Subject: Air-driven tape shear for our sewing stations

Hello,

We build attachments for industrial sewing machines and sell them through dealers, who fit them and look after them. We need a pneumatic shear that hangs behind the presser foot and cuts tape and binding between workpieces. We expect to build 300 a year.

It must cut tape 50 mm wide, with seams up to 2.5 mm thick, and give 300 N anywhere along the cut on 0.6 MPa air. Supply can reach 0.7 MPa and comes through 6 mm tube. The machine keeps sewing during the cut, so the tape may be held up for 0.1 s at most, and freeing it must not depend on a second signal from the control.

Space is tight: 190 mm long, 110 mm wide including the air connections, and 65 mm high. The holder arm is light, so please stay under 1.25 kg. Our holder bears on the flat top of the unit, with screws reaching up to 8 mm in. From the rear M4 on the centreline, the holes are: M4, 55 mm ahead; M6, 1 mm ahead and 11 mm toward the operator; M5, 0.5 mm behind and 10.5 mm away from the operator; M5, 54.5 mm ahead and 9.5 mm toward the operator.

The air is full of lint and the cloth is often white, so nothing may need regular oiling. When the knives begin to dull, the operator should be able to restore a clean cut by hand. Dealers must be able to take the knives off for grinding with ordinary keys.

The station's own cover shields the front and the side where tape enters. The shear must shield the operator's side and its moving parts, with guards that stand a 100 N push.

We have a general machine shop with sheet-metal and welding corners, and regular suppliers for castings, mouldings, printed parts, heat treatment, coatings, springs and standard pneumatics.

Regards

---

The hard case is the far end of the cut. The tape is 50 mm wide and I need 300 N at its last thread, on 0.6 MPa, in a unit no more than 65 mm high. The second hard case is time: the knife has to open again without being told to.

**Shut and open on one signal**

A straight guillotine is the simplest cutter, but its cylinder must stand upright. Body, rod and opening take most of the 65 mm, and both knives and the ram's guides must share the rest. It also stays shut until the valve changes back. So the cylinder lies flat and the knife rocks on a pivot like one blade of a pair of scissors.

The obvious drive is a crank straight from the rod. It leaves the knife shut across the tape until the valve changes back, which the brief forbids. It is also weak. With a 45 mm square cylinder under a 65 mm limit, the rod can lie at most 42.5 mm up, or 25.5 mm above a pivot at 17 mm. A push of 483 N then gives 12.3 N m, which is 152 N at a tip 81 mm out.

I use a toggle that the piston drives through its straight position. An upper link of 17 mm hangs from an anchor pin, and two lower links of 16 mm reach down to a lever of 36 mm on the knife's shaft. Two drive links of 17.5 mm join the knee to the rod, because the knee moves on an arc. The knee is straight after about 10 of the 20 mm stroke. The first half shuts the knife and the second half opens it, in both directions. The knife turns 10.7° with the rod in and 10.5° with it out. At 500 mm/s the whole stroke takes 40 ms; 0.1 s needs an average of 200 mm/s.

Both strokes cut, so the weaker one rates the drive. A 32 mm bore with a 16 mm rod pulls π/4 × (32² − 16²) × 0.6 = 362 N. At the last thread the knee stands about 3.8 mm off its straight line, and the lever pin moves 0.48 mm for each millimetre of rod. That gives 362 / 0.48 × 36 mm = 27 N m, or about 330 N at the tip. Friction has to come out of the difference from 300 N, so the margin is thin. A 25 mm bore with a 12 mm rod would pull 227 N and leave about 210 N at the tip, so 32 mm it is.

The cylinder is a bought compact unit, 45 mm square and 53 mm long, with two push-in elbows for the 6 mm tube on the operator's side. They turn the tubes rearward along the cylinder, and the front one dips by 20° so that its tube passes under the rear elbow. There is nothing electrical on the shear.

**Where the knives go**

Knives ahead of the toggle would put the tip about 101 mm from the pivot. With the same overlap the toggle gives about 30 N m there, which is 300 N with nothing left for friction. I put them beside the toggle instead, with the cutting plane 35.5 mm off the cylinder's centreline, and let the tape run on under the toggle. This costs width.

The fixed knife has a finger 51.5 mm long and 22 mm wide with its edge 5.5 mm above the floor. At 300 N on its tip the root sees 15.5 N m, about 160 MPa on a mean thickness of 5.1 mm. Both knives are O1 at 60 HRC, ground after hardening. The moving edge is bellied to a 1000 mm radius, so it crosses the fixed one at about 3° all along. A straight edge would cross steeply at the throat and flatly at the tip. The smallest opening is 3.0 mm, at the throat with the rod out.

**Keeping two edges together**

Scissors cut only while the edges touch. The knife's shaft floats along its axis in two bushes, and a spring in a hand knob pushes the moving knife against the fixed one. One millimetre wire, 7 mm mean coil and 5 coils give 5.9 N/mm; compressed from 19 to 12.5 mm, that is 38 N. The knob's thread is M12 x 1, so a turn changes the force by about 6 N. The fixed knife is turned 0.3° into the other's path, so they touch only where they cross, and the shaft gives way by 51.5 × tan 0.3° = 0.27 mm. A raised block on the fixed knife keeps hold of the moving knife's heel when the jaws are open, so one edge cannot land on top of the other.

The tip overlaps by 2 mm when shut. I estimate that play and give take about 1.5 mm of this under 300 N at the tip. A 0.5 mm shim under the fixed knife sets the overlap and can be changed after grinding.

The rated cut puts 300 N × 81 mm = 24.3 N m through the shaft. Lever and arm are pressed on 10 mm squares, about 117 MPa in shear from T / (0.208 a³). Keys would bring backlash into the overlap. Shaft, lever and arm are 42CrMo4; the squares are ground in line so that lever and arm stand at the right angle to each other.

**Frame, links and guards**

One bracket holds cylinder, pivot and anchor, so the distances between the toggle's fixed points come from a single piece. It is milled from 7075-T6 and weighs about 127 g; in steel it would weigh some 355 g and take the unit past 1.25 kg. At 300 a year, milling needs no mould or pattern. Its flat top carries the holder's five threads. The base carries the fixed knife on a side wing at most 6.5 mm thick, so it is C45: aluminium would bend three times as far. A tongue on the bracket drops into a slot in the base, and four countersunk M4 screws hold them.

The links are C45, laser-cut with reamed eyes. The lever pin carries about 685 N, which is 27 MPa on a 5 by 5 mm bush. PTFE-lined bushes take that dry, their usual limit in slow movement being 140 MPa, on hardened and ground pins; only the rod eye runs on grease put in at assembly. A milled floor, a bent yellow steel guard and an ear of the finger guard close the toggle in against fingers and most of the lint.

The finger guard is 1.5 mm stainless sheet. Its web stands between hand and knife arm, its end wall stands before the arm's nose, and its flange leads the tape under it. The flange also makes it stiff: a flat web alone would see about 390 MPa from 100 N at the nose.

From above, the knife arm's back would still lie bare. An angle of 2 mm stainless sheet covers it, screwed on over the yellow guard's far wall. Its roof lies 3.6 mm above the open arm and 1 mm above the finger guard's web, and begins over the round hub, which only turns in place. With 100 N on the roof's free edge, spread at 45°, the bend sees about 150 MPa; 1.5 mm sheet would see about 270 MPa, which is past its yield.

**Putting it together**

Bushes go into the bracket first, then the finger guard, two of whose screws the arm later covers. The lever enters its slot from the front. The shaft, already carrying arm and upper knife, is pressed through it while a forked shim backs the lever. Base, shim and lower knife follow, then the cylinder on four long M5 screws from the rear. The upper link drops through a window in the bracket's top, and pins and clips join the rest. Thrust button, spring and knob go in, then the cover plate, yellow guard, arm's cover and fittings.

For grinding, the dealer backs off the knob, takes out two cap screws to free the lower knife, and then reaches the upper knife's two screws from the side.

**Check against the brief**

- Tape 50 mm: met, 51.5 mm from throat to tip.
- Seams 2.5 mm: met, 3.0 mm at the throat and 2.8 mm under the yellow guard's lower edge.
- 300 N at 0.6 MPa: likely missed, to be tested. About 330 N at the tip before friction, on the return stroke. A tenth lost in the cylinder, which is usual, already takes the surplus, so a larger bore or a toggle with more gain has to be worked out before release. Below 0.6 MPa it cuts only lighter cloth.
- Clean cut at the tip under full load: to be tested, with about 0.5 mm of overlap left. A thicker shim can add 0.3 mm before the seam no longer clears the yellow guard; beyond that, arm and wing must be stiffer.
- Tape held up 0.1 s at most: to be tested under load. No second signal: met.
- 0.7 MPa and 6 mm tube: met by the bought cylinder, rated 1 MPa, and its fittings.
- Size: met as drawn, about 172 by 104 by 57 mm over the elbows; the missing plate under the tape must fit into the 8 mm of height left. Straight fittings would measure 96 mm, but the bends of the tubes come on top and 14 mm is too little for them.
- Mass under 1.25 kg: to be checked once the missing guarding is drawn; the estimate of about 1.19 kg leaves only 0.06 kg for it.
- Holder: met, with five threads 8 mm deep; cover plate and label lie 0.3 mm below the bearing face.
- No regular oiling: met in the lined bushes, but their wear life must be worked out from the cuts a day, which I have to ask for; to be tested in the rod eye, which has only its first grease, and at the knives and thrust button, which rub dry. Hand setting: the knob has 2.5 turns or about 15 N in hand; whether that restores a dull edge is to be tested. Knives off with ordinary keys: met, by 2 and 3 mm hex keys.
- Guards at 100 N: to be tested; about 60 MPa in the finger guard's bent section, and more where its flange parts from the web; about 150 MPa in the arm's cover. At that parting the web alone would see about 490 MPa, past its yield, so the tail's share has to be worked out. The yellow guard's near wall sees about 250 MPa when pushed at its lowest edge, past its yield of 235 MPa, so it needs thicker sheet unless a closer sum, with the bent front's share, clears it.
- Shielding: met on the operator's side above the tape, and over the knife arm; missed under the finger guard's flange, where a fingertip can still reach the knife. Before release, a lower flange and a plate under the tape, reaching to the fixed knife, must leave only a slot that passes the seams but no fingertip. Beside the fixed edge the plate must lie 5 mm lower, for a 2.5 mm seam and 2.5 mm of overlap in the middle, where the belly adds 0.5 mm, yet nearer the hand it must rise to the tape. That shape has to be worked out, and tried with cut ends of cloth. The jaws are open in front and on the entry side, so the shear must not run without the station's cover.

The model still lacks the lower flange and the plate under the tape.

Two trade-offs remain. Lever and arm are pressed on for good, so a worn pivot is a workshop job. The cover plate is glued, so it must be prised off to reach the upper link.

design.py (build123d, millimetres) builds the pieces and their assembly, and ends with product, the parts list, where each made piece names the folder of its shop programs. Its other words: bodies: what moves as one, the first standing still; joins: how the copies of a body hold; joints: a tree, each at 0 in the pose drawn; holds_by: the pair that keeps a setting, or hand, or load; stops: copies that meet at the end of a range; loops: pins that close a linkage; followers: pushed along until they touch; springs: their two ends; cables: drawn only; order: each copy with the way it comes from, and how far; show: about six seconds of the product at work; comes_out: pulls right out; along: threaded on before the wire is fixed; yearly: how many are made in a year; spec: the ratings, loads, sizes and flows of such a product; drives: what moves each axis; tools: tool points with their payload; tolerances: datums, sizes and fits that matter, by piece. Part 1 of 2:

FILE: design.py
"""Pneumatic fast shear for sewing stations: an air cylinder drives a toggle through its straight
position, so that every stroke shuts the knife and opens it again."""

from math import acos, atan2, cos, degrees, dist, hypot, pi, radians, sin, tan

from build123d import *


# Metric screws: pitch, clearance hole, countersunk head (ISO 10642) and cap head (ISO 4762) with their keys
PITCH = {3: 0.5, 4: 0.7, 5: 0.8, 6: 1.0, 8: 1.25}
CLEAR = {3: 3.4, 4: 4.5, 5: 5.5}
SUNK_HEAD = {3: 6.72, 4: 8.96}
SUNK_KEY = {3: 2, 4: 2.5}
CAP_HEAD = {4: 7, 5: 8.5}
CAP_KEY = {4: 3, 5: 4}
SINK = 0.1  # countersunk heads lie this far under their face
MOUTH = 0.2  # chamfer at the mouth of a tapped hole
LEAD_IN = 0.3  # chamfer of bores and pin ends
PRESS_LEAD_IN = 0.5
EDGE = 0.4  # chamfer of edges that a hand meets
RUN = 0.03  # play of running fits, taken off the shaft
PRESS = 0.03  # interference of press fits
RUN_OUT_W, RUN_OUT_DEPTH = 1, 0.2  # groove for the grinding wheel at a shoulder

# Compact cylinder 32 x 20 of the CQ2 pattern: 45 square, M5 on a 34 square, ports Rc1/8
AXIS_Z = 34
BORE, STROKE = 32, 20  # sold with a stroke of up to 1 mm more, for which the toggle has room
ROD_D, ROD_AF = 16, 14  # with M8 inside, as this pattern is sold
CYL_W, CYL_L, CYL_BOLTS = 45, 53, 34
RIB_W, RIB_Y = 14, 27
SWITCH_GROOVE_D, SWITCH_GROOVE_AT, SWITCH_MOUTH_W, SWITCH_MOUTH_R = 4, (10.4, 19.4), 2.4, 0.6
PORTS_X, PORT_D, PORT_PITCH, PORT_DEPTH = (-11.5, -47), 9.7, 0.907, 7.5  # Rc1/8 to ISO 7-1
CYL_FLOOR, COLLAR_IN, COLLAR_OUT = -49, -14, -2.6
CYL_BOSS_D, CYL_BOSS_L = 21, 2
CYL_CBORE_D, CYL_CBORE_DEPTH = 9, 7  # at both ends
PISTON_L, BUMPER_T, ROD_SPIGOT_D = 13, 1, 9
ROD_OUT, ROD_THREAD_L = 7, 13
PISTON_X = CYL_FLOOR + BUMPER_T
PISTON_RINGS = {"wear": (2, 2, 29), "seal": (5, 2.5, 26), "magnet": (8.5, 3, 25)}  # place, width, root
ROD_BUSH_D, ROD_BUSH_L = 18, 7
ROD_SEAL_X, ROD_SEAL_W, ROD_SEAL_D = -6.3, 2.6, 21
SEAL_SQUEEZE, SEAL_LAND = 0.4, 1  # a seal's crown stands this far into what it runs on
GASKET_X, GASKET_CORD = -8, 1.5
PASSAGE_D = 2.5
CIRCLIP_D, CIRCLIP_T = 33.7, 1.2  # DIN 472 for a 32 bore

# Push-in elbow R1/8 for 6 mm tube: z runs out of the port, and the tube leaves along x
FITTING_AF, FITTING_IN, FITTING_NECK, FITTING_HEX = 10, 5.5, 1.3, 6.8
FITTING_AXIS, FITTING_OUT, FITTING_ARM_D, FITTING_BORE, TUBE_STOP = 14, 17.5, 11, 4, 5
FITTING_OUTLET = Pos(Z=FITTING_AXIS) * Rot(0, 90, 0)
FITTING_DIPS = (20, 0)  # degrees; the front tube passes under the rear elbow
FITTING_CORNER_D, FITTING_BODY_D = 10.8, 9.4
TUBE_D, RELEASE_D, RELEASE_GAP, RELEASE_T = 6, 9, 0.7, 1.5
SLEEVE_D, SLEEVE_L, BEAD_D, BEAD_L = 7.4, 5, 8.2, 1

# Base
WIDTH, BASE_T, BASE_REAR, FOOT_X, BASE_R, BASE_FRONT_R = 45, 9, -70, 31.5, 3, 0.8
SLOT_W, SLOT_Z = 20, 6.5
SEAT_BAND = 0.01  # the bracket seats on the slot's floor and beside the slot, so each of these faces lies within this, either way
REAR_HOLES = [(-64.5, -14.5), (-64.5, 14.5)]  # M4
CUT_Y, WING_Y, PAD_Z, WING_R = 35.5, 57.5, 4.5, 7  # the wing carries the lower knife
POCKET_X, POCKET_L, POCKET_W, POCKET_DEPTH, POCKET_R = -29, 48, 31, 6, 7
HUB_NOTCH_D = 14  # in the slot's front wall, for the lever's hub
BASE_SCREWS = [(4, -10), (4, 10), (25.5, -15), (25.5, 15)]
BASE_SCREW_L = 16

# Bracket
TOP_Z, WALL_T, TOP_ARM_X, TOP_ARM_W, TOP_ARM_Z, TOP_ARM_R = 57, 15, 65, 28, 44, 4
WAIST_X, WAIST_R = 26.5, 10
STEP_X, STEP_Z, FOOT_Z, STEP_R, TONGUE_CHAMFER, TONGUE_PLAY = 21, 26, 22.5, 0.8, 1, 0.04
RECESS_X, RECESS_L, RECESS_W, RECESS_R = 33, 49, 19, 2.5
RECESS_DEPTH, COVER_T, COVER_PLAY = 1.5, 1, 0.15  # cover and label stay under the face that the holder bears on
HOLDER_HOLES = [(6.5, -11, 6), (5, 10.5, 5), (60, -9.5, 5), (5.5, 0, 4), (60.5, 0, 4)]  # x, y, thread
HOLDER_DEPTH = 8
WINDOW_X, WINDOW_L, WINDOW_W, WINDOW_R = 47, 20, 7, 2.5  # for the upper link
KNEE_ROOM_X, KNEE_ROOM_Z = 52, 45.5  # rebate under the top arm, where the knee rises at the end of the outward stroke
LEVER_SLOT_X, LEVER_SLOT_L, LEVER_SLOT_W, LEVER_SLOT_Z, LEVER_SLOT_R = 3.5, 35.5, 13, 27.5, 4.5
FAR_FOOT_Z = 27  # round the far bush the foot has no step
LUG_X, LUG_T, LUG_Z, LUG_TOP, LUG_LEAD_IN = 64.5, 6.5, 10, 19.5, 2.7  # carries the finger guard, and lets the cloth pass under it
LUG_SEAT_X = 41  # behind this the lug has no lead-in, and seats the guard's tail
FLANGE_ROOM_X, FLANGE_ROOM_Z = 60, 10.8  # rebate under floor and lug, where the guard's flange rises
FLOOR_Y, FLOOR_T, FLOOR_R = -11.5, 2, 6.5  # shuts the toggle's room from below
STUB_D, STUB_L, CYL_THREAD_DEPTH = 8, 2, 7.3  # tapped stubs in the cylinder's counterbores keep its screws clear of the pivot
GUARD_THREAD_DEPTH = 7.6
DRILL_POINT = 140

# Knife pivot
PIVOT_X, PIVOT_Z = 15, 17
PIVOT = (PIVOT_X, PIVOT_Z)
SHAFT_D, SHAFT_SMALL_D, SHAFT_END_Y = 13, 8, -13
BUSH_WALL, FAR_BUSH_L, NEAR_BUSH_L, NEAR_BUSH_Y = 1, 15, 6, -6.5  # wrapped bushes ISO 3547
SQUARE, SQUARE_R, SQUARE_ROOT_R, SQUARE_PILOT_D = 10, 1.5, 0.5, 10.3  # two squares in line clock lever and arm, and carry the torque
SQUARE_PRESS, SHAFT_CORNER_R = 0.015, 2  # the shaft's ground flats leave no backlash, and its corners stand clear
SQUARE_BAND, SQUARE_HOLE_BAND = 0.004, 0.005  # each flat lies within this, either way; across the flats, shaft and hubs are gauged to js6 and JS7

# Knob, which sets the pressure between the knives
KNOB_D, KNOB_W, KNOB_L, KNOB_Y, KNOB_CHAMFER = 16, 6, 16, -32, 0.5
KNURL_TEETH, KNURL_ANGLE, KNURL_DEPTH = 36, 30, 0.35  # pitch 1.2
KNOB_THREAD, KNOB_PITCH = 12, 1  # fine thread M12 x 1
KNOB_RELIEF_D, KNOB_RELIEF_W = 10.6, 2
KNOB_BORE, KNOB_FLOOR = 8.5, 2
KNOB_TAP_DEPTH, KNOB_CORE_DEPTH = 8.3, 9.9
BUTTON_D, BUTTON_L, BUTTON_NOSE_D, BUTTON_NOSE_L, BUTTON_SPIGOT_D, BUTTON_SPIGOT_L = 8.3, 4.5, 4, 0.5, 5.7, 3
SPRING_D, SPRING_WIRE, SPRING_COILS, SPRING_FREE = 8, 1, 5, 19  # 38 N as set
SPRING_L = SHAFT_END_Y - BUTTON_L - KNOB_Y - KNOB_FLOOR

# Toggle
ANCHOR = (45, 50)
UPPER_L, LOWER_L, DRIVE_L, LEVER_L = 17, 16, 17.5, 36
LINK_R, LINK_WAIST, LINK_BLEND_R, LINK_T, UPPER_T = 5, 6, 2, 3, 5  # links and lever run on PTFE-lined bushes, which need no oil
SIDE_PLAY, LEVER_PLAY = 0.2, 0.4
PIN_D, PIN_END = 5, 1.2
CLIP_GROOVE_D, CLIP_T, CLIP_D, CLIP_PLAY = 4, 0.7, 9, 0.05  # DIN 6799 size 4
ANCHOR_COLLAR_D, ANCHOR_COLLAR_T, ANCHOR_CBORE_D, ANCHOR_CBORE_DEPTH = 7, 1.5, 7.5, 2
ANCHOR_SEAT_L, ANCHOR_L = 8, 25.5
LEVER_HUB_R, LEVER_HUB_W, LEVER_HUB_X, LEVER_WAIST, LEVER_BLEND_R, LEVER_T = 9, 11, 27, (24, 4.3), 25, 5
LEVER_BACK_R, LEVER_BACK_WAIST = 8.4, (18, 4)  # its back is flattened under the piston rod
EYE_L, EYE_D, EYE_W, EYE_NOSE, EYE_CHAMFER, EYE_FLAT_L = 13.5, 12, 11, 4.5, 1.5, 11  # its length sets the toggle straight at mid-stroke
EYE_H, EYE_NOSE_R = 9, 4  # a low head with a round nose clears the lever, which rises toward it at the end of the outward stroke
EYE_STUD_D, EYE_STUD_L = 8, 11
EYE_RELIEF_D, EYE_RELIEF_W, EYE_RELIEF_R, EYE_RELIEF_ANGLE = 6, 3.2, 0.6, 30  # DIN 76-B for M8
EYE_RELIEF_FLAT = EYE_RELIEF_W - (EYE_STUD_D - EYE_RELIEF_D) / 2 / tan(radians(EYE_RELIEF_ANGLE))
LINK_BORE = PIN_D + 2 * BUSH_WALL
LOWER_Y = LEVER_T / 2 + LEVER_PLAY
DRIVE_Y = LOWER_Y + LINK_T + SIDE_PLAY
LEVER_CLIP_Y = DRIVE_Y + SIDE_PLAY
KNEE_CLIP_Y = DRIVE_Y + LINK_T + SIDE_PLAY

# Lower knife
LOWER_KNIFE_L, THROAT_X, HEEL_Z, HEEL_CHAMFER, LOWER_KNIFE_R = 96, 44.5, 11, 2, 1.5
EDGE_Z, RAKE = 5.5, 2  # the finger's top falls away from the edge and leads the cloth in
REBATE_X, ROOT_R = 33, 1
LOWER_SCREWS, LOWER_SCREW_L = [(6, 11.5), (25, 11.5)], 10  # cap screws in clearance holes: the base's shoulder alone locates the knife
SPOT_FACE_D, SPOT_FACE_DEPTH = 8, 0.5
KNIFE_SET = 0.3  # degrees that the edge leans into the upper knife's path, so that they touch only where they cross
SHIM_T, SHIM_PLAY = 0.5, 0.3  # shims from 0.1 to 1.2 set the overlap at the tip, also after regrinding
REBATE_Z = PAD_Z + SHIM_T
LOWER_KNIFE_W = WING_Y - CUT_Y

# Knife arm and upper knife, from the pivot with the knife shut
UPPER_KNIFE_T, ARM_T, ARM_TIP_T, ARM_TAPER_X, ARM_NOSE_R = 2.5, 12, 8.5, 47, 4
ARM_NECK, ARM_KINK, ARM_L, ARM_TIP_TOP, ARM_TIP_LOW = (38, -0.4), (60, 0.3), 75, -3.3, -7.3
ARM_BLEND_R, ARM_EDGE_R = 25, 1
ARM_HUB_R, ARM_HUB_T, ARM_HUB_X, ARM_BELLY = 9.5, 9.5, 19, (45, -10.2)
KNIFE_L, KNIFE_KINK, KNIFE_NOSE, KNIFE_CORNER_R = 81, (64, -0.3), (78.7, -4.3), 2
KNIFE_HEEL_X, KNIFE_HEEL_TOP, BEVEL_ANGLE = 18, -1.7, 55
KNIFE_EDGE_R = 1000  # the bellied edge crosses the lower one at 3 degrees all along
OVERLAP = 2  # at the tip, with the toggle straight; play and give take 1.5 of it under the rated cut
KNIFE_SCREWS, KNIFE_SCREW_L = [(38, -6), (64, -5)], 12
KNIFE_LOW = EDGE_Z - OVERLAP - PIVOT_Z
KNIFE_EDGE_CENTRE = ((KNIFE_HEEL_X + KNIFE_L) / 2, KNIFE_LOW + (KNIFE_EDGE_R**2 - (KNIFE_L - KNIFE_HEEL_X) ** 2 / 4) ** 0.5)
ARM_Y = CUT_Y - UPPER_KNIFE_T

# Yellow guard
SHEET_T, GUARD_BEND_R, GUARD_PLAY = 1.5, 2, 0.2
GUARD_TOP, GUARD_TOP_X, GUARD_TAB_X, GUARD_TAB_TOP, GUARD_TAB_LOW = 56.8, 28.5, 19, 43.5, 28
GUARD_SKIRT_X, GUARD_SKIRT_Z, GUARD_RAMP_X, GUARD_LOW, GUARD_NOTCH_R, GUARD_CORNER_R = 32.3, 8.3, (45.3, 48.3), 13, 3, 0.8
GUARD_SLANT_Z, GUARD_SLANT_FROM = 20, 10  # the far corner is cut away from this height and angle of the bend
GUARD_SCREW_X, GUARD_SCREW_Y, GUARD_SCREW_Z, BUTTON_SCREW_L = 37, 7.5, 49.7, 8
GUARD_Y = TOP_ARM_W / 2 + GUARD_PLAY

# Arm cover: a wall on the yellow guard's far wall, and a roof over the knife arm's whole swing
ROOF_T, ROOF_BEND_R, ROOF_Z, ROOF_X, ROOF_Y, ROOF_R = 2, 2, 32, 101, 37, 4
COVER_WALL_Y, COVER_WALL_X = GUARD_Y + SHEET_T, 60  # in front of this the wall slopes down
COVER_SCREWS_X, COVER_SCREW_L = (GUARD_SCREW_X, 52), 10

# Finger guard, along its own rising length from FINGER_AT
FINGER_AT, FINGER_Y, FINGER_RISE = (65, 9), 16, 9
WEB_H, WEB_FRONT, FLANGE_W, FLANGE_R, RELIEF_D = 17, 37.5, 12, 4, 2
END_WALL_W, END_WALL_LOW_W, END_WALL_R = 19.5, 15, 2
FINGER_BEND_R, FINGER_CORNER_R = 1.5 * SHEET_T, 1  # the bend's round leads the cloth under the flange
FLANGE_REAR, FLANGE_ROOT_R = -2.5, 1.5  # here the flange parts from the web and runs on as a tail
TAIL_SCREW, TAIL_RIM = (36.5, FINGER_Y - LUG_T / 2), 4  # the tail lies level under the lug, over the cloth, and its screw stands behind the throat
WEB_REAR_X, EAR_X, EAR_Z = 34, 60, 27  # the ear shuts the toggle's room on the far side
FINGER_SCREWS = [(42, 16), (60.5, 16)]
WEB_LOW_Z, WEB_TOP_Z = 11.7, 31  # the web ends just under the arm cover's roof
FINGER_BEND = FINGER_BEND_R + SHEET_T
FLANGE_FRONT = WEB_FRONT - FINGER_BEND - 1.5
RELIEF_AT = (FLANGE_FRONT + RELIEF_D / 2, FINGER_BEND)

# Blank self-adhesive labels
LABEL_T, WARNING_X, WARNING_SIZE, RATING_X, RATING_SIZE = 0.2, 31.5, (40, 17), -25, (44, 17)


def turned(point, angle):
    c, s = cos(radians(angle)), sin(radians(angle))
    return point[0] * c - point[1] * s, point[0] * s + point[1] * c


def heading(a, b):
    return degrees(atan2(b[1] - a[1], b[0] - a[0]))


def meeting(a, reach_a, b, reach_b):
    """Where two links from the pins a and b meet, on the right of the way from a to b."""
    span = dist(a, b)
    way = turned((reach_a, 0), heading(a, b) - degrees(acos((reach_a**2 + span**2 - reach_b**2) / (2 * reach_a * span))))
    return a[0] + way[0], a[1] + way[1]


LEVER_RISE = heading(PIVOT, meeting(PIVOT, LEVER_L, ANCHOR, UPPER_L + LOWER_L))  # with the toggle straight and the knife shut
LEVER_EYE = turned((LEVER_L, 0), LEVER_RISE)
ROD_PIN = (ROD_OUT + EYE_L, AXIS_Z)
KNEE = meeting(ROD_PIN, DRIVE_L, ANCHOR, UPPER_L)
LEVER_PIN = meeting(PIVOT, LEVER_L, KNEE, LOWER_L)
OPENING = heading(PIVOT, LEVER_PIN) - LEVER_RISE
TAIL_ROOT = (LUG_Z + FINGER_BEND_R - FINGER_AT[1] - FINGER_BEND * cos(radians(FINGER_RISE))) / sin(radians(FINGER_RISE))  # where the tail is bent level
TAIL_HOLE = (TAIL_SCREW[0] - FINGER_AT[0] - turned((TAIL_ROOT, FINGER_BEND), FINGER_RISE)[0], TAIL_SCREW[1] - FINGER_Y)
CYL_SCREWS = [(y * CYL_BOLTS / 2, z * CYL_BOLTS / 2) for z in (1, -1) for y in (-1, 1)]
UP = (Align.CENTER, Align.CENTER, Align.MIN)
DOWN = (Align.CENTER, Align.CENTER, Align.MAX)


def on_web(x, z):
    """A place of the frame, on the finger guard's web."""
    return turned((x - FINGER_AT[0], z - FINGER_AT[1]), -FINGER_RISE)


def on_seat(x, y, z=0.0):
    """A place of the lower knife, in the frame: the knife is turned about its throat by the set."""
    along, aside = turned((x - THROAT_X, y), -KNIFE_SET)
    return THROAT_X + along, CUT_Y + aside, z


def outline(*corners):
    """A face within corners (x, y) or (x, y, radius)."""
    area = sum(a[0] * b[1] - b[0] * a[1] for a, b in zip(corners, corners[1:] + corners[:1]))
    with BuildSketch() as sketch:
        Polygon(*[c[:2] for c in (corners if area > 0 else corners[::-1])], align=None)
        for x, y, radius in (c for c in corners if len(c) > 2):
            fillet(sketch.vertices().sort_by_distance((x, y, 0))[0], radius)
    return sketch.sketch


def round_body(*profile):
    """A solid of revolution about z, from corners (diameter, z) or (diameter, z, radius)."""
    with BuildPart() as body:
        revolve(Plane.XZ * outline(*[(d / 2, *rest) for d, *rest in profile]), Axis.Z)
    return body.part


def drilled_depth(d, thread):
    """Full-diameter depth of the core hole under a blind thread."""
    return round(thread + 1.5 * PITCH[d] + 0.05, 2)


def tapped_hole(d, thread, flat=False, mouth=MOUTH):
    """A blind tapped hole from z = 0 downward, with its mouth, core hole and drill point."""
    core, depth = d - PITCH[d], drilled_depth(d, thread)
    point = 0 if flat else core / 2 / tan(radians(DRILL_POINT / 2))
    return round_body((0, 0), (d + 2 * mouth, 0), (d, -mouth), (d, -thread), (core, -thread), (core, -depth), (0, -depth - point))


def reamed_hole(d, length, mouth=LEAD_IN):
    """A through hole from z = 0 downward, with a lead-in at its mouth."""
    return round_body((0, 0), (d + 2 * mouth, 0), (d, -mouth), (d, -length), (0, -length))


def sunk_hole(d, length):
    """A countersunk clearance hole from z = 0 downward."""
    return reamed_hole(CLEAR[d], length, (SUNK_HEAD[d] - CLEAR[d]) / 2 + SINK)


def ring(outer, inner, length):
    with BuildPart() as piece:
        Cylinder(outer / 2, length, align=UP)
        Cylinder(inner / 2, length, align=UP, mode=Mode.SUBTRACT)
    return piece.part


def facing(origin, normal):
    return Location(Plane(origin, z_dir=normal))


# ---------------------------------------------------------------- frame


def plate_outline():
    side = WIDTH / 2
    return outline((BASE_REAR, -side, BASE_R), (FOOT_X, -side, BASE_FRONT_R), (FOOT_X, side), (BASE_REAR, side, BASE_R))


def base_outline():
    side = WIDTH / 2
    return outline((BASE_REAR, -side, BASE_R), (FOOT_X, -side, BASE_FRONT_R), (FOOT_X, WING_Y), (0, WING_Y, BASE_R), (0, side, WING_R), (BASE_REAR, side, BASE_R))


def pocket_outline():
    with BuildSketch() as sketch:
        with Locations((POCKET_X, 0)):
            RectangleRounded(POCKET_L, POCKET_W, POCKET_R)
    return sketch.sketch


def make_base():
    with BuildPart() as base:
        extrude(plate_outline(), BASE_T)
        chamfer(base.edges().group_by(Axis.Z)[-1], EDGE)
        extrude(base_outline(), SLOT_Z)
        chamfer(base.edges().group_by(Axis.Z)[0], EDGE)
        with BuildSketch(Plane.XY.offset(SLOT_Z)):  # cross slot for the bracket's tongue
            Rectangle(SLOT_W, WIDTH, align=(Align.MIN, Align.CENTER))
            with Locations((SLOT_W, 0)):
                Circle(HUB_NOTCH_D / 2)
        extrude(amount=BASE_T, mode=Mode.SUBTRACT)
        with Locations(on_seat(-1, 0, PAD_Z)):  # seat and shoulder of the lower knife
            Box(THROAT_X, WING_Y, BASE_T, rotation=(0, 0, -KNIFE_SET), align=Align.MIN, mode=Mode.SUBTRACT)
        extrude(Pos(Z=BASE_T) * pocket_outline(), -POCKET_DEPTH, mode=Mode.SUBTRACT)
        with Locations(*[facing((x, y, 0), (0, 0, -1)) for x, y in BASE_SCREWS]):
            add(sunk_hole(4, BASE_T), mode=Mode.SUBTRACT)
        with Locations(*[on_seat(x, y, PAD_Z) for x, y in LOWER_SCREWS]):
            add(reamed_hole(4, PAD_Z, MOUTH), mode=Mode.SUBTRACT)
        with Locations(*[(x, y, BASE_T) for x, y in REAR_HOLES]):
            add(reamed_hole(4, BASE_T, EDGE), mode=Mode.SUBTRACT)
    return base.part


def top_outline():
    """The top of the bracket: the wall, and the waisted arm that carries the toggle."""
    with BuildSketch() as sketch:
        Rectangle(WAIST_X, WIDTH, align=(Align.MIN, Align.CENTER))
        with Locations((WAIST_X, TOP_ARM_W / 2 + WAIST_R), (WAIST_X, -TOP_ARM_W / 2 - WAIST_R)):
            Circle(WAIST_R, mode=Mode.SUBTRACT)
        Rectangle(TOP_ARM_X, TOP_ARM_W, align=(Align.MIN, Align.CENTER))
        fillet(sketch.vertices().group_by(Axis.X)[-1], TOP_ARM_R)
    return sketch.sketch


def side_outline():
    """The wall and the stepped foot in x and z, with the tongue under them."""
    tongue = SLOT_W - TONGUE_PLAY
    return outline((0, SLOT_Z), (tongue - TONGUE_CHAMFER, SLOT_Z), (tongue, SLOT_Z + TONGUE_CHAMFER), (tongue, BASE_T), (FOOT_X, BASE_T), (FOOT_X, FOOT_Z, STEP_R),
                   (STEP_X, FOOT_Z), (STEP_X, STEP_Z, STEP_R), (WALL_T, STEP_Z), (WALL_T, TOP_ARM_Z), (0, TOP_ARM_Z))


def floor_outline():
    """The floor in x and z, with its fillet to the foot."""
    top = LUG_Z + FLOOR_T
    return outline((STEP_X, LUG_Z), (LUG_X, LUG_Z), (LUG_X, top), (FOOT_X, top, FLOOR_R), (FOOT_X, LUG_TOP), (STEP_X, LUG_TOP))


def recess_outline(play=0.0):
    with BuildSketch() as sketch:
        RectangleRounded(RECESS_L - 2 * play, RECESS_W - 2 * play, RECESS_R - play)
    return sketch.sketch


def window_outline():
    with BuildSketch() as sketch:
        with Locations((WINDOW_X, 0)):
            RectangleRounded(WINDOW_L, WINDOW_W, WINDOW_R)
    return sketch.sketch


def lever_slot_outline():
    with BuildSketch() as sketch:
        with Locations((LEVER_SLOT_X, 0)):
            RectangleRounded(LEVER_SLOT_L, LEVER_SLOT_W, LEVER_SLOT_R, align=(Align.MIN, Align.CENTER))
    return sketch.sketch


def bracket_block():
    """Wall, foot and top arm, before their edges are chamfered."""
    with BuildPart() as block:
        extrude(Plane.XZ * side_outline(), WIDTH / 2, both=True)
        extrude(Pos(Z=TOP_ARM_Z) * top_outline(), TOP_Z - TOP_ARM_Z)
        extrude(Plane.XZ * outline((WALL_T, PIVOT_Z), (FOOT_X, PIVOT_Z), (FOOT_X, FAR_FOOT_Z), (WALL_T, FAR_FOOT_Z)), -WIDTH / 2)
    return block.part


def make_bracket():
    side, cheek = WIDTH / 2, TOP_ARM_W / 2
    with BuildPart() as bracket:
        add(bracket_block())
        flanks = bracket.edges().group_by(Axis.Y)
        chamfer([*flanks[0], *flanks[-1], *bracket.edges().group_by(Axis.Z)[-1]], EDGE)
        lug_in = FINGER_Y - LUG_T
        lug = outline((lug_in, LUG_Z), (FINGER_Y - LUG_LEAD_IN, LUG_Z), (FINGER_Y, LUG_Z + LUG_LEAD_IN), (FINGER_Y, LUG_TOP), (lug_in, LUG_TOP))
        extrude(Plane.YZ.offset(FOOT_X) * lug, LUG_X - FOOT_X)
        with Locations((FOOT_X, lug_in, LUG_Z)):
            Box(LUG_SEAT_X - FOOT_X, LUG_T, LUG_TOP - LUG_Z, align=Align.MIN)
        extrude(Plane.XZ.offset(-lug_in) * floor_outline(), lug_in - FLOOR_Y)
        extrude(Pos(RECESS_X, 0, TOP_Z) * recess_outline(), -RECESS_DEPTH, mode=Mode.SUBTRACT)
        extrude(Pos(Z=TOP_Z) * window_outline(), TOP_ARM_Z - TOP_Z, mode=Mode.SUBTRACT)
        with Locations((KNEE_ROOM_X, 0, TOP_ARM_Z)):
            Box(TOP_ARM_X - KNEE_ROOM_X, WIDTH, KNEE_ROOM_Z - TOP_ARM_Z, align=(Align.MIN, Align.CENTER, Align.MIN), mode=Mode.SUBTRACT)
        with Locations((FLANGE_ROOM_X, 0, LUG_Z)):
            Box(LUG_X - FLANGE_ROOM_X, WIDTH, FLANGE_ROOM_Z - LUG_Z, align=(Align.MIN, Align.CENTER, Align.MIN), mode=Mode.SUBTRACT)
        extrude(lever_slot_outline(), LEVER_SLOT_Z, mode=Mode.SUBTRACT)
        with Locations(facing((0, 0, AXIS_Z), (-1, 0, 0))):  # centres the cylinder and lets the rod through
            add(reamed_hole(CYL_BOSS_D, WALL_T), mode=Mode.SUBTRACT)
        with Locations(*[facing((-STUB_L, y, AXIS_Z + z), (-1, 0, 0)) for y, z in CYL_SCREWS]):
            Cylinder(STUB_D / 2, STUB_L, align=DOWN)
            add(tapped_hole(5, CYL_THREAD_DEPTH, flat=True), mode=Mode.SUBTRACT)
        with Locations(facing((PIVOT_X, side, PIVOT_Z), (0, 1, 0))):  # both bush seats, in line
            add(reamed_hole(SHAFT_D + 2 * BUSH_WALL, side), mode=Mode.SUBTRACT)
            Cylinder(SHAFT_SMALL_D / 2 + BUSH_WALL, WIDTH, align=DOWN, mode=Mode.SUBTRACT)
        with Locations(facing((PIVOT_X, -side, PIVOT_Z), (0, -1, 0))):  # M12 x 1 for the knob
            add(reamed_hole(KNOB_THREAD, KNOB_TAP_DEPTH, EDGE), mode=Mode.SUBTRACT)
            Cylinder((KNOB_THREAD - KNOB_PITCH) / 2, KNOB_CORE_DEPTH, align=DOWN, mode=Mode.SUBTRACT)
        with Locations(facing((ANCHOR[0], -cheek, ANCHOR[1]), (0, -1, 0))):
            Cylinder(PIN_D / 2, TOP_ARM_W, align=DOWN, mode=Mode.SUBTRACT)
            Cylinder(ANCHOR_CBORE_D / 2, ANCHOR_CBORE_DEPTH, align=DOWN, mode=Mode.SUBTRACT)
        with Locations(facing((ANCHOR[0], ANCHOR_CBORE_DEPTH - cheek, ANCHOR[1]), (0, -1, 0))):
            add(reamed_hole(PIN_D, 1), mode=Mode.SUBTRACT)
        for x, y, d in HOLDER_HOLES:
            with Locations((x, y, TOP_Z)):
                add(tapped_hole(d, HOLDER_DEPTH, mouth=EDGE), mode=Mode.SUBTRACT)
        with Locations(*guard_screw_places(cheek, TOP_ARM_X), *cover_screw_places(cheek)):
            add(tapped_hole(4, GUARD_THREAD_DEPTH), mode=Mode.SUBTRACT)
        with Locations(*[facing((x, FINGER_Y, z), (0, 1, 0)) for x, z in FINGER_SCREWS]):
            add(reamed_hole(4, LUG_T, MOUTH), mode=Mode.SUBTRACT)
        with Locations(facing((*TAIL_SCREW, LUG_Z), (0, 0, -1))):
            add(reamed_hole(4, LUG_TOP - LUG_Z, MOUTH), mode=Mode.SUBTRACT)
        for x, y in BASE_SCREWS:
            with Locations(facing((x, y, seat_z(x)), (0, 0, -1))):
                add(tapped_hole(4, base_thread_depth(x)), mode=Mode.SUBTRACT)
    return bracket.part


def seat_z(x):
    """The height at which the bracket stands on the base."""
    return SLOT_Z if x < SLOT_W else BASE_T


def base_thread_depth(x):
    return BASE_SCREW_L + 1.3 - seat_z(x)


def guard_screw_places(y, x):
    return [facing((GUARD_SCREW_X, -y, GUARD_SCREW_Z), (0, -1, 0)), facing((x, GUARD_SCREW_Y, GUARD_SCREW_Z), (1, 0, 0))]


def cover_screw_places(y):
    """On the far side the same screws hold the yellow guard and the arm cover."""
    return [facing((x, y, GUARD_SCREW_Z), (0, 1, 0)) for x in COVER_SCREWS_X]


def make_cover_plate():
    with BuildPart() as cover:
        extrude(recess_outline(COVER_PLAY), COVER_T)
    return cover.part


def make_label(size):
    with BuildPart() as label:
        with BuildSketch():
            RectangleRounded(*size, 1.5)
        extrude(amount=LABEL_T)
    return label.part


# ---------------------------------------------------------------- knives and rocker


def lower_knife_outline(stock=0.0):
    return outline((0, -stock), (LOWER_KNIFE_L, -stock), (LOWER_KNIFE_L, LOWER_KNIFE_W, LOWER_KNIFE_R), (0, LOWER_KNIFE_W, BASE_R))


def make_lower_knife():
    """The cutting edge runs along x at y = 0; the heel block guides the upper knife."""
    beyond = LOWER_KNIFE_L + 5
    with BuildPart() as knife:
        extrude(lower_knife_outline(), HEEL_Z)
        rebate = outline((-1, -1), (REBATE_X, -1), (REBATE_X, REBATE_Z, ROOT_R), (-1, REBATE_Z))
        extrude(Plane.XZ * rebate, WING_Y, both=True, mode=Mode.SUBTRACT)
        finger = outline((THROAT_X, 0, ROOT_R), (beyond, 0), (beyond, HEEL_Z), (THROAT_X, HEEL_Z))
        extrude(Pos(Z=EDGE_Z) * Rot(-RAKE, 0, 0) * (Plane.XZ * finger), WING_Y, both=True, mode=Mode.SUBTRACT)
        chamfer(knife.edges().group_by(Axis.Z)[-1].sort_by(Axis.X)[-1], HEEL_CHAMFER)
        with Locations(*[(x, y, HEEL_Z) for x, y in LOWER_SCREWS]):
            CounterBoreHole(CLEAR[4] / 2, SPOT_FACE_D / 2, SPOT_FACE_DEPTH)
    return knife.part


def shim_outline():
    return outline((0, SHIM_PLAY), (FOOT_X, SHIM_PLAY), (FOOT_X, LOWER_KNIFE_W), (0, LOWER_KNIFE_W, BASE_R))


def make_knife_shim():
    with BuildPart() as shim:
        extrude(shim_outline(), SHIM_T)
        with Locations(*LOWER_SCREWS):
            Hole(CLEAR[4] / 2)
    return shim.part


def upper_knife_outline():
    heel, tip = (KNIFE_HEEL_X, KNIFE_LOW), (KNIFE_L, KNIFE_LOW)
    with BuildSketch() as sketch:
        with BuildLine():
            RadiusArc(heel, tip, -KNIFE_EDGE_R)
            Line(tip, heel)
        make_face()
        add(outline(heel, tip, (*KNIFE_NOSE, KNIFE_CORNER_R), (*KNIFE_KINK, ARM_BLEND_R), (KNIFE_HEEL_X, KNIFE_HEEL_TOP, KNIFE_CORNER_R)))
        fillet(sketch.vertices().sort_by_distance((*heel, 0))[0], KNIFE_CORNER_R)
    return sketch.sketch


def make_upper_knife():
    """The face at z = 0 runs on the lower knife; the bevel lies on the arm's side."""
    land, edge = UPPER_KNIFE_T / tan(radians(BEVEL_ANGLE)), 2 * KNIFE_EDGE_R
    with BuildPart() as knife:
        extrude(upper_knife_outline(), UPPER_KNIFE_T)
        with Locations(KNIFE_EDGE_CENTRE):
            add(round_body((edge + 2 * land, -UPPER_KNIFE_T), (edge - 4 * land, 2 * UPPER_KNIFE_T), (edge + 2 * land, 2 * UPPER_KNIFE_T)), mode=Mode.SUBTRACT)
        with Locations(*[facing((x, y, 0), (0, 0, -1)) for x, y in KNIFE_SCREWS]):
            add(sunk_hole(3, UPPER_KNIFE_T), mode=Mode.SUBTRACT)
    return knife.part


def tangent_point(radius, point, side):
    """Where a line from the point touches the circle about the origin, above (1) or below (-1)."""
    return turned((radius, 0), heading((0, 0), point) + side * degrees(acos(radius / hypot(*point))))


def square_outline(oversize=0.0, corner=SQUARE_R):
    with BuildSketch() as sketch:
        RectangleRounded(SQUARE + oversize, SQUARE + oversize, corner + oversize / 2)
    return sketch.sketch


def square_hole(length):
    """A broached square from z = 0 downward, with its pilot hole and a lead-in at its mouth."""
    with BuildPart() as hole:
        extrude(square_outline(), -length)
        extrude(Pos(Z=-PRESS_LEAD_IN) * square_outline(), PRESS_LEAD_IN, taper=-45)
        Cylinder(SQUARE_PILOT_D / 2, length, align=DOWN)
    return hole.part


def arm_outline():
    with BuildSketch() as sketch:
        add(outline((0, 0), tangent_point(ARM_HUB_R, ARM_BELLY, -1), (*ARM_BELLY, ARM_BLEND_R), (ARM_L, ARM_TIP_LOW, ARM_EDGE_R), (ARM_L, ARM_TIP_TOP),
                    (*ARM_KINK, ARM_BLEND_R), (*ARM_NECK, ARM_BLEND_R), tangent_point(ARM_HUB_R, ARM_NECK, 1)))
        Circle(ARM_HUB_R)
    return sketch.sketch


def arm_plan():
    """The arm's thickness along its length: relieved beside the bracket, tapered to a round nose."""
    return outline((-ARM_HUB_R - 1, 0), (ARM_L, 0), (ARM_L, ARM_TIP_T, ARM_NOSE_R), (ARM_TAPER_X, ARM_T), (ARM_HUB_X, ARM_T), (ARM_HUB_X, ARM_HUB_T), (-ARM_HUB_R - 1, ARM_HUB_T))


def make_knife_arm():
    """The upper knife lies on the face at z = 0."""
    with BuildPart() as arm:
        extrude(arm_outline(), ARM_T)
        extrude(Plane.XZ * arm_plan(), ARM_L, both=True, mode=Mode.INTERSECT)
        outer = arm.faces().filter_by(lambda face: face.normal_at().Z > 0.5 and face.center().X > ARM_HUB_X).edges()
        back = arm.faces().filter_by(lambda face: face.normal_at().Y > 0.5).edges()
        fillet([edge for edge in back if edge in outer], ARM_EDGE_R)  # along the back and round the nose
        with Locations((0, 0, ARM_HUB_T)):
            add(square_hole(ARM_HUB_T), mode=Mode.SUBTRACT)
        with Locations(*[facing((x, y, 0), (0, 0, -1)) for x, y in KNIFE_SCREWS]):
            add(reamed_hole(3, ARM_T, MOUTH), mode=Mode.SUBTRACT)
    return arm.part


def lever_outline():
    """Waisted, to pass between the piston rod with its eye and the floor."""
    flanks = []
    for side, hub, (along, half) in ((-1, LEVER_HUB_R, LEVER_WAIST), (1, LEVER_BACK_R, LEVER_BACK_WAIST)):
        waist = turned((along, side * half), LEVER_RISE)
        on_eye = tangent_point(LINK_R, (waist[0] - LEVER_EYE[0], waist[1] - LEVER_EYE[1]), -side)
        flanks.append([tangent_point(hub, waist, side), (*waist, LEVER_BLEND_R), (LEVER_EYE[0] + on_eye[0], LEVER_EYE[1] + on_eye[1])])
    with BuildSketch() as sketch:
        Circle(LEVER_HUB_R)
        with Locations(*[Rot(0, 0, angle) * Pos(LEVER_BACK_R, 0) for angle in (90, heading((0, 0), flanks[1][0]))]):
            Rectangle(LEVER_HUB_R, LEVER_HUB_R, align=(Align.MIN, Align.CENTER), mode=Mode.SUBTRACT)
        add(outline(*flanks[0], *flanks[1][::-1]))
        with Locations(LEVER_EYE):
            Circle(LINK_R)
    return sketch.sketch


def make_lever():
    """A wide hub on the shaft's square and a tongue between the lower links"""
    with BuildPart() as lever:
        extrude(lever_outline(), LEVER_HUB_W / 2, both=True)
        for side in (1, -1):
            cheek = outline((LEVER_HUB_X, side * LEVER_T / 2, ROOT_R), (ARM_L, side * LEVER_T / 2), (ARM_L, side * LEVER_HUB_W), (LEVER_HUB_X, side * LEVER_HUB_W))
            extrude(Plane.XZ * cheek, ARM_L, both=True, mode=Mode.SUBTRACT)
            with Locations(facing((*LEVER_EYE, side * LEVER_T / 2), (0, 0, side))):
                add(reamed_hole(LINK_BORE, LEVER_T), mode=Mode.SUBTRACT)
        with Locations(facing((0, 0, -LEVER_HUB_W / 2), (0, 0, -1))):
            add(square_hole(LEVER_HUB_W), mode=Mode.SUBTRACT)
    return lever.part


def shaft_profile(stock=0.0):
    """Diameters along z, from the end under the thrust button to the arm; z is the frame's -y."""
    small, main = (d - RUN + 2 * stock for d in (SHAFT_SMALL_D, SHAFT_D))
    end, hub, lead = -SHAFT_END_Y, LEVER_HUB_W / 2, SQUARE - 2 * LEAD_IN
    return [(SHAFT_SMALL_D - 1, end), (small, end - 0.5 - stock), (small, hub), (lead, hub), (main, hub - (main - lead) / 2), (main, -ARM_Y)]


SHAFT_SHOULDERS = (-LEVER_HUB_W / 2, ARM_HUB_T - ARM_Y)  # of the lever and of the arm


def closed(profile):
    """A profile with both its ends led to the axis."""
    return [(0, profile[0][1]), *profile, (0, profile[-1][1])]


def round_square():
    """What is milled from round a square, from its shoulder at z = 0 upward."""
    with BuildPart() as waste:
        Cylinder(SHAFT_D, LEVER_HUB_W, align=UP)
        extrude(square_outline(SQUARE_PRESS, SHAFT_CORNER_R), LEVER_HUB_W, mode=Mode.SUBTRACT)
        fillet(waste.faces().sort_by(Axis.Z)[0].inner_wires()[0].edges(), SQUARE_ROOT_R)
    return waste.part


def make_rocker_shaft():
    """Lever and arm are pressed on its squares up to their shoulders; it floats along its axis under the knob's spring"""
    with BuildPart() as shaft:
        add(round_body(*closed(shaft_profile())))
        with Locations((0, 0, LEVER_HUB_W / 2)):
            add(ring(SHAFT_D, SHAFT_SMALL_D - 2 * RUN_OUT_DEPTH, RUN_OUT_W), mode=Mode.SUBTRACT)
        with Locations(*[facing((0, 0, z), (0, 0, way)) for z, way in zip(SHAFT_SHOULDERS, (1, -1))]):
            add(round_square(), mode=Mode.SUBTRACT)
        chamfer(shaft.edges().group_by(Axis.Z)[0], PRESS_LEAD_IN)
    return shaft.part


# ---------------------------------------------------------------- toggle


def link_outline(length):
    with BuildSketch() as sketch:
        Rectangle(length, LINK_WAIST, align=(Align.MIN, Align.CENTER))
        with Locations((0, 0), (length, 0)):
            Circle(LINK_R)
        fillet(sketch.edges().filter_by(GeomType.LINE).vertices(), LINK_BLEND_R)
    return sketch.sketch


def link(length, thickness):
    """A waisted link with two reamed seats for its bushes"""
    with BuildPart() as piece:
        extrude(link_outline(length), thickness)
        with Locations((0, 0, thickness), (length, 0, thickness)):
            add(reamed_hole(LINK_BORE, thickness), mode=Mode.SUBTRACT)
    return piece.part


def make_upper_link():
    return link(UPPER_L, UPPER_T)


def make_lower_link():
    return link(LOWER_L, LINK_T)


def make_drive_link():
    return link(DRIVE_L, LINK_T)


def pin_half_length(clip_at):
    return clip_at + CLIP_T + PIN_END


def clip_pin(clip_at):
    """A ground pin with a groove for an E-clip at each end"""
    half = pin_half_length(clip_at)
    with BuildPart() as pin:
        Cylinder((PIN_D - RUN) / 2, 2 * half)
        chamfer(pin.edges().filter_by(GeomType.CIRCLE), LEAD_IN)
        with Locations((0, 0, clip_at), (0, 0, -clip_at - CLIP_T - CLIP_PLAY)):
            add(ring(PIN_D, CLIP_GROOVE_D, CLIP_T + CLIP_PLAY), mode=Mode.SUBTRACT)
    return pin.part


def make_knee_pin():
    return clip_pin(KNEE_CLIP_Y)


def make_lever_pin():
    return clip_pin(LEVER_CLIP_Y)


def anchor_profile(stock=0.0):
    """Diameters along z, from the tip to the collar, whose underside is z = 0."""
    journal, seat = PIN_D - RUN + 2 * stock, PIN_D + PRESS + 2 * stock
    return [(PIN_D - 1, -ANCHOR_L), (journal, -ANCHOR_L + 0.5 + stock), (journal, -ANCHOR_SEAT_L - 0.5), (seat, -ANCHOR_SEAT_L), (seat, 0),
            (ANCHOR_COLLAR_D, 0), (ANCHOR_COLLAR_D, ANCHOR_COLLAR_T - LEAD_IN), (ANCHOR_COLLAR_D - 2 * LEAD_IN, ANCHOR_COLLAR_T)]


def make_anchor_pin():
    """Pressed into the top arm up to its collar"""
    with BuildPart() as pin:
        add(round_body(*closed(anchor_profile())))
        with Locations((0, 0, -RUN_OUT_W)):
            add(ring(ANCHOR_COLLAR_D, PIN_D - 2 * RUN_OUT_DEPTH, RUN_OUT_W), mode=Mode.SUBTRACT)
    return pin.part


def make_rod_eye():
    """The shoulder at z = 0 seats on the piston rod"""
    nose, tip = EYE_L + EYE_NOSE, -EYE_STUD_L
    with BuildPart() as eye:
        add(round_body(*closed([(EYE_STUD_D - 2, tip), (EYE_STUD_D, tip + 1), (EYE_STUD_D, -EYE_RELIEF_W), (EYE_RELIEF_D, -EYE_RELIEF_FLAT), (EYE_RELIEF_D, 0, EYE_RELIEF_R),
                                (EYE_D, 0), (EYE_D, nose - EYE_CHAMFER), (EYE_D - 2 * EYE_CHAMFER, nose)])))
        with Locations(*[(0, side * (EYE_W + EYE_D) / 2, nose) for side in (1, -1)]):
            Box(EYE_D, EYE_D, EYE_FLAT_L, align=DOWN, mode=Mode.SUBTRACT)
        for side in (1, -1):
            waste = outline((side * EYE_H / 2, nose - EYE_FLAT_L), (side * EYE_H / 2, nose, EYE_NOSE_R), (0, nose), (0, nose + 1), (side * EYE_D, nose + 1), (side * EYE_D, nose - EYE_FLAT_L))
            extrude(Plane.XZ * waste, EYE_D, both=True, mode=Mode.SUBTRACT)
        with Locations(facing((0, -EYE_W / 2, EYE_L), (0, -1, 0))):
            add(reamed_hole(PIN_D, EYE_W), mode=Mode.SUBTRACT)
    return eye.part


# ---------------------------------------------------------------- knife pressure


def make_knob():
    """Head from z = 0, threaded neck above it, bored for the spring."""
    groove = outline((-KNURL_DEPTH, 0), (KNURL_DEPTH, -2 * KNURL_DEPTH), (KNURL_DEPTH, 2 * KNURL_DEPTH))
    with BuildPart() as knob:
        Cylinder(KNOB_D / 2, KNOB_W, align=UP)
        chamfer(knob.edges().filter_by(GeomType.CIRCLE), KNOB_CHAMFER)
        for hand in (1, -1):  # diamond knurl
            places = PolarLocations(KNOB_D / 2, KNURL_TEETH, start_angle=hand * 90 / KNURL_TEETH)
            extrude([Pos(Z=KNOB_W / 2) * place * Rot(hand * KNURL_ANGLE, 0, 0) * groove.face() for place in places], KNOB_W, both=True, mode=Mode.SUBTRACT)
        Cylinder(KNOB_THREAD / 2, KNOB_L, align=UP)
        chamfer(knob.edges().group_by(Axis.Z)[-1], (KNOB_THREAD - KNOB_RELIEF_D) / 2)
        with Locations((0, 0, KNOB_W)):
            add(ring(KNOB_THREAD, KNOB_RELIEF_D, KNOB_RELIEF_W), mode=Mode.SUBTRACT)
        with Locations((0, 0, KNOB_L)):
            add(reamed_hole(KNOB_BORE, KNOB_L - KNOB_FLOOR), mode=Mode.SUBTRACT)
    return knob.part


def button_profile():
    """Diameters along z, from the spring's spigot to the nose at z = 0."""
    tip = BUTTON_L + BUTTON_SPIGOT_L
    return [(BUTTON_SPIGOT_D - 1, tip), (BUTTON_SPIGOT_D, tip - 0.5), (BUTTON_SPIGOT_D, BUTTON_L), (BUTTON_D - 2 * LEAD_IN, BUTTON_L), (BUTTON_D, BUTTON_L - LEAD_IN),
            (BUTTON_D, BUTTON_NOSE_L), (BUTTON_NOSE_D, 0)]


def make_thrust_button():
    """Its small nose keeps the shaft's rocking away from spring and knob"""
    return round_body(*closed(button_profile()))


def make_spring():
    """The room that the coils take as fitted"""
    return ring(SPRING_D, SPRING_D - 2 * SPRING_WIRE, SPRING_L)


# ---------------------------------------------------------------- guards


def guard_wall(near):
    """A side wall's corners in x and z, from the top of its bend round the rear to the bottom."""
    r = GUARD_CORNER_R
    rear = [(GUARD_TOP_X, GUARD_TOP, r), (GUARD_TOP_X, GUARD_TAB_TOP), (GUARD_TAB_X, GUARD_TAB_TOP, r), (GUARD_TAB_X, GUARD_TAB_LOW, r)]
    skirt = [(GUARD_SKIRT_X, GUARD_TAB_LOW, GUARD_NOTCH_R), (GUARD_SKIRT_X, GUARD_SKIRT_Z, r), (GUARD_RAMP_X[0], GUARD_SKIRT_Z, r), (GUARD_RAMP_X[1], GUARD_LOW, r)]
    return rear + skirt if near else rear


def make_yellow_guard():
    """A U of sheet round the toggle; its far wall is short, to clear the finger guard's lug."""
    bend_x, bend_y, outer = TOP_ARM_X - GUARD_BEND_R, GUARD_Y - GUARD_BEND_R, GUARD_BEND_R + SHEET_T
    with BuildPart() as guard:
        with BuildSketch(Plane.XY.offset(GUARD_LOW)):  # the front and both bends
            with Locations((bend_x, 0)):
                SlotCenterToCenter(2 * bend_y, 2 * outer, rotation=90)
                SlotCenterToCenter(2 * bend_y, 2 * GUARD_BEND_R, rotation=90, mode=Mode.SUBTRACT)
                Rectangle(2 * outer, WIDTH, align=(Align.MAX, Align.CENTER), mode=Mode.SUBTRACT)
        extrude(amount=GUARD_TOP - GUARD_LOW)
        cuts = []
        for k in range(5):  # the slanted edge that climbs round the far bend
            angle, top = GUARD_SLANT_FROM + (90 - GUARD_SLANT_FROM) * k / 4, GUARD_SLANT_Z + (GUARD_TAB_LOW - GUARD_SLANT_Z) * k / 4
            cuts.append(Pos(bend_x, bend_y) * Rot(0, 0, angle) * (Plane.XZ * outline((1, 0), (outer + 1, 0), (outer + 1, top), (1, top))))
        loft(cuts, mode=Mode.SUBTRACT)
        near = outline((bend_x, GUARD_TOP), *guard_wall(True), (bend_x, GUARD_LOW))
        extrude(Plane.XZ.offset(GUARD_Y) * near, SHEET_T)
        far = outline((bend_x, GUARD_TOP), *guard_wall(False), (bend_x, GUARD_TAB_LOW))
        extrude(Plane.XZ.offset(-GUARD_Y) * far, -SHEET_T)
        with Locations(*guard_screw_places(GUARD_Y, TOP_ARM_X), *cover_screw_places(GUARD_Y)):
            Cylinder(CLEAR[4] / 2, 4 * SHEET_T, mode=Mode.SUBTRACT)
    return guard.part


def make_arm_cover():
    """An angle of sheet over the knife arm; its wall stands on the yellow guard's far wall."""
    inner, top, r = COVER_WALL_Y + ROOF_T, ROOF_Z + ROOF_T, GUARD_CORNER_R
    with BuildPart() as cover:
        section = outline((COVER_WALL_Y, ROOF_Z, ROOF_BEND_R + ROOF_T), (ROOF_Y, ROOF_Z), (ROOF_Y, top), (inner, top, ROOF_BEND_R), (inner, TOP_Z), (COVER_WALL_Y, TOP_Z))
        extrude(Plane.YZ * section, ROOF_X + 1)
        side = outline((GUARD_TAB_X, 0), (ROOF_X, 0), (ROOF_X, GUARD_TAB_TOP, r), (COVER_WALL_X, GUARD_TOP, r), (GUARD_TOP_X, GUARD_TOP, r),
                       (GUARD_TOP_X, GUARD_TAB_TOP), (GUARD_TAB_X, GUARD_TAB_TOP, r))
        extrude(Plane.XZ * side, WIDTH, both=True, mode=Mode.INTERSECT)
        fillet(cover.edges().filter_by(Axis.Z).group_by(Axis.Y)[-1], ROOF_R)
        with Locations(*cover_screw_places(COVER_WALL_Y)):
            Cylinder(CLEAR[4] / 2, 4 * ROOF_T, mode=Mode.SUBTRACT)
    return cover.part


def web_rear():
    """The corners of the web's rear end, from its top edge over the ear to its lower edge."""
    corners = on_web(EAR_X, WEB_TOP_Z), on_web(EAR_X, EAR_Z), on_web(WEB_REAR_X, EAR_Z), on_web(WEB_REAR_X, WEB_LOW_Z)
    return [(*corner, FINGER_CORNER_R) for corner in corners]


def tail_corners():
    """The corners of the tail's end, measured from its bend: it widens under the lug, round its screw."""
    (x, y), inner = TAIL_HOLE, -FINGER_BEND_R
    corners = (x + 2 * TAIL_RIM, inner), (x + TAIL_RIM, y + TAIL_RIM), (x - TAIL_RIM, y + TAIL_RIM), (x - TAIL_RIM, SHEET_T - FLANGE_W)
    return [(*corner, FLANGE_R) for corner in corners]


def tail_plane():
    """The tail's underside, from the end of its bend."""
    return Plane(Pos(TAIL_ROOT, 0, FINGER_BEND) * Rot(0, FINGER_RISE, 0)).offset(-FINGER_BEND)


def bend_section():
    """A quarter bend about the origin, in the first quadrant."""
    with BuildSketch() as sketch:
        Circle(FINGER_BEND)
        Circle(FINGER_BEND_R, mode=Mode.SUBTRACT)
        Rectangle(FINGER_BEND, FINGER_BEND, align=Align.MIN, mode=Mode.INTERSECT)
    return sketch.sketch

def make_finger_guard():
    """The web stands on y = 0 and shields the arm on the knob's side; the end wall stands before the arm's nose, and the cloth passes under the flange.
    The jaws stay open in front and on the far side, where the cloth comes in: the sewing station's safety cover shields them there."""
    bend_x = WEB_FRONT - FINGER_BEND
    with BuildPart() as guard:
        with BuildSketch(Plane.XZ):
            add(outline((bend_x, WEB_H), *web_rear(), (FLANGE_REAR, FINGER_BEND), (bend_x, FINGER_BEND)))
            with Locations(*[on_web(x, z) for x, z in FINGER_SCREWS]):
                Circle(CLEAR[4] / 2, mode=Mode.SUBTRACT)
        extrude(amount=-SHEET_T)
        extrude(Plane((FLANGE_REAR, -FINGER_BEND_R, FINGER_BEND), (0, 0, -1), (1, 0, 0)) * bend_section(), FLANGE_FRONT - FLANGE_REAR)
        edge = SHEET_T - FLANGE_W
        extrude(outline((TAIL_ROOT, -FINGER_BEND_R), (TAIL_ROOT, edge), (FLANGE_FRONT, edge, FLANGE_R), (FLANGE_FRONT, -FINGER_BEND_R)), SHEET_T)
        strip = outline((edge, 0), (-FINGER_BEND_R, 0), (-FINGER_BEND_R, SHEET_T), (edge, SHEET_T))
        revolve(Plane.YZ.offset(TAIL_ROOT) * strip, Axis((TAIL_ROOT, 0, FINGER_BEND), (0, 1, 0)), FINGER_RISE)
        extrude(tail_plane() * outline((0, -FINGER_BEND_R), *tail_corners(), (0, edge)), SHEET_T)
        through_bend = Plane((FLANGE_REAR, -FINGER_BEND_R, FINGER_BEND), (1, 0, 0), (0, 1, -1))
        for out in (SHEET_T, 2 * FINGER_BEND):  # the round end of the slot between web and tail
            with BuildSketch(through_bend.offset(out)):
                Ellipse(FLANGE_ROOT_R, out + 0.1)
        loft(mode=Mode.SUBTRACT)
        with Locations(tail_plane() * Pos(TAIL_HOLE)):
            Cylinder(CLEAR[4] / 2, SHEET_T, align=UP, mode=Mode.SUBTRACT)
        extrude(Plane((bend_x, FINGER_BEND, FINGER_BEND), (0, -1, 0), (0, 0, 1)) * bend_section(), WEB_H - FINGER_BEND)
        wall = outline((FINGER_BEND, FINGER_BEND), (END_WALL_LOW_W, FINGER_BEND, END_WALL_R), (END_WALL_W, WEB_H, FINGER_CORNER_R), (FINGER_BEND, WEB_H))
        extrude(Plane.YZ.offset(WEB_FRONT) * wall, -SHEET_T)
        with Locations((RELIEF_AT[0], 0, RELIEF_AT[1])):  # relief where the two bends meet
            Cylinder(RELIEF_D / 2, 2 * FINGER_BEND, rotation=(90, 0, 0), mode=Mode.SUBTRACT)
    return guard.part


# ---------------------------------------------------------------- bought cylinder: z runs along the rod, from the front face


def make_cylinder_barrel():
    """The port rib lies toward -y."""
    lobe, (a, b) = (CYL_W - CYL_BOLTS) / 2, SWITCH_GROOVE_AT
    with BuildPart() as barrel:
        with BuildSketch() as section:
            RectangleRounded(CYL_W, CYL_W, lobe)
            with Locations(*[Rot(0, 0, angle) * Pos(side * a, b) for side in (1, -1) for angle in range(0, 360, 90)]):
                Circle(SWITCH_GROOVE_D / 2, mode=Mode.SUBTRACT)
                Rectangle(SWITCH_MOUTH_W, lobe, align=(Align.CENTER, Align.MIN), mode=Mode.SUBTRACT)
            fillet([v for v in section.vertices() if max(abs(v.X), abs(v.Y)) > CYL_W / 2 - 0.01 and min(abs(v.X), abs(v.Y)) < a + SWITCH_MOUTH_W], SWITCH_MOUTH_R)
            with Locations((0, -RIB_Y / 2)):
                RectangleRounded(RIB_W, RIB_Y, 0.4)
            with Locations(*CYL_SCREWS):
                Circle(CLEAR[5] / 2, mode=Mode.SUBTRACT)
        extrude(amount=-CYL_L)
        add(reamed_hole(BORE, -CYL_FLOOR, 0.5), mode=Mode.SUBTRACT)
        with Locations((0, 0, COLLAR_OUT)):
            Cylinder(CIRCLIP_D / 2, CIRCLIP_T, align=UP, mode=Mode.SUBTRACT)
        with Locations(*[(x, y, z) for x, y in CYL_SCREWS for z in (-CYL_L, -CYL_CBORE_DEPTH)]):
            Cylinder(CYL_CBORE_D / 2, CYL_CBORE_DEPTH, align=UP, mode=Mode.SUBTRACT)
        with Locations(*[facing((0, -RIB_Y, z), (0, -1, 0)) for z in PORTS_X]):
            add(reamed_hole(PORT_D, PORT_DEPTH, 0.5), mode=Mode.SUBTRACT)
        with Locations(*[facing((0, -RIB_Y, z), (0, -1, 0)) for z in (COLLAR_IN, PISTON_X + 0.3)]):  # air passages
            Cylinder(PASSAGE_D / 2, RIB_Y - BORE / 2 + 1, align=DOWN, mode=Mode.SUBTRACT)
    return barrel.part


def make_cylinder_collar():
    boss = CYL_BOSS_D - 0.05
    with BuildPart() as collar:
        add(round_body((ROD_BUSH_D, COLLAR_IN), (BORE - 3, COLLAR_IN), (BORE, COLLAR_IN + 1.5), (BORE, COLLAR_OUT), (boss, COLLAR_OUT), (boss, CYL_BOSS_L - 0.5),
                       (boss - 1, CYL_BOSS_L), (ROD_D + 0.4, CYL_BOSS_L), (ROD_D + 0.4, COLLAR_IN + ROD_BUSH_L), (ROD_BUSH_D, COLLAR_IN + ROD_BUSH_L)))
        with Locations((0, 0, ROD_SEAL_X)):
            Cylinder(ROD_SEAL_D / 2, ROD_SEAL_W, align=UP, mode=Mode.SUBTRACT)
        with Locations((0, 0, GASKET_X - 1)):
            add(ring(BORE, BORE - 1.6 * GASKET_CORD, 2), mode=Mode.SUBTRACT)
    return collar.part


def make_collar_gasket():
    with BuildPart() as gasket:
        Torus(BORE / 2 - 0.4 * GASKET_CORD, GASKET_CORD / 2)
    return gasket.part


def make_retaining_ring():
    with BuildPart() as clip:
        with BuildSketch():
            Circle(CIRCLIP_D / 2)
            Circle(CIRCLIP_D / 2 - 3.2, mode=Mode.SUBTRACT)
            with Locations((14, 3.7), (14, -3.7)):
                Circle(2.3)
                Circle(1, mode=Mode.SUBTRACT)
            Rectangle(BORE, 3, align=(Align.MIN, Align.CENTER), mode=Mode.SUBTRACT)
        extrude(amount=CIRCLIP_T)
    return clip.part
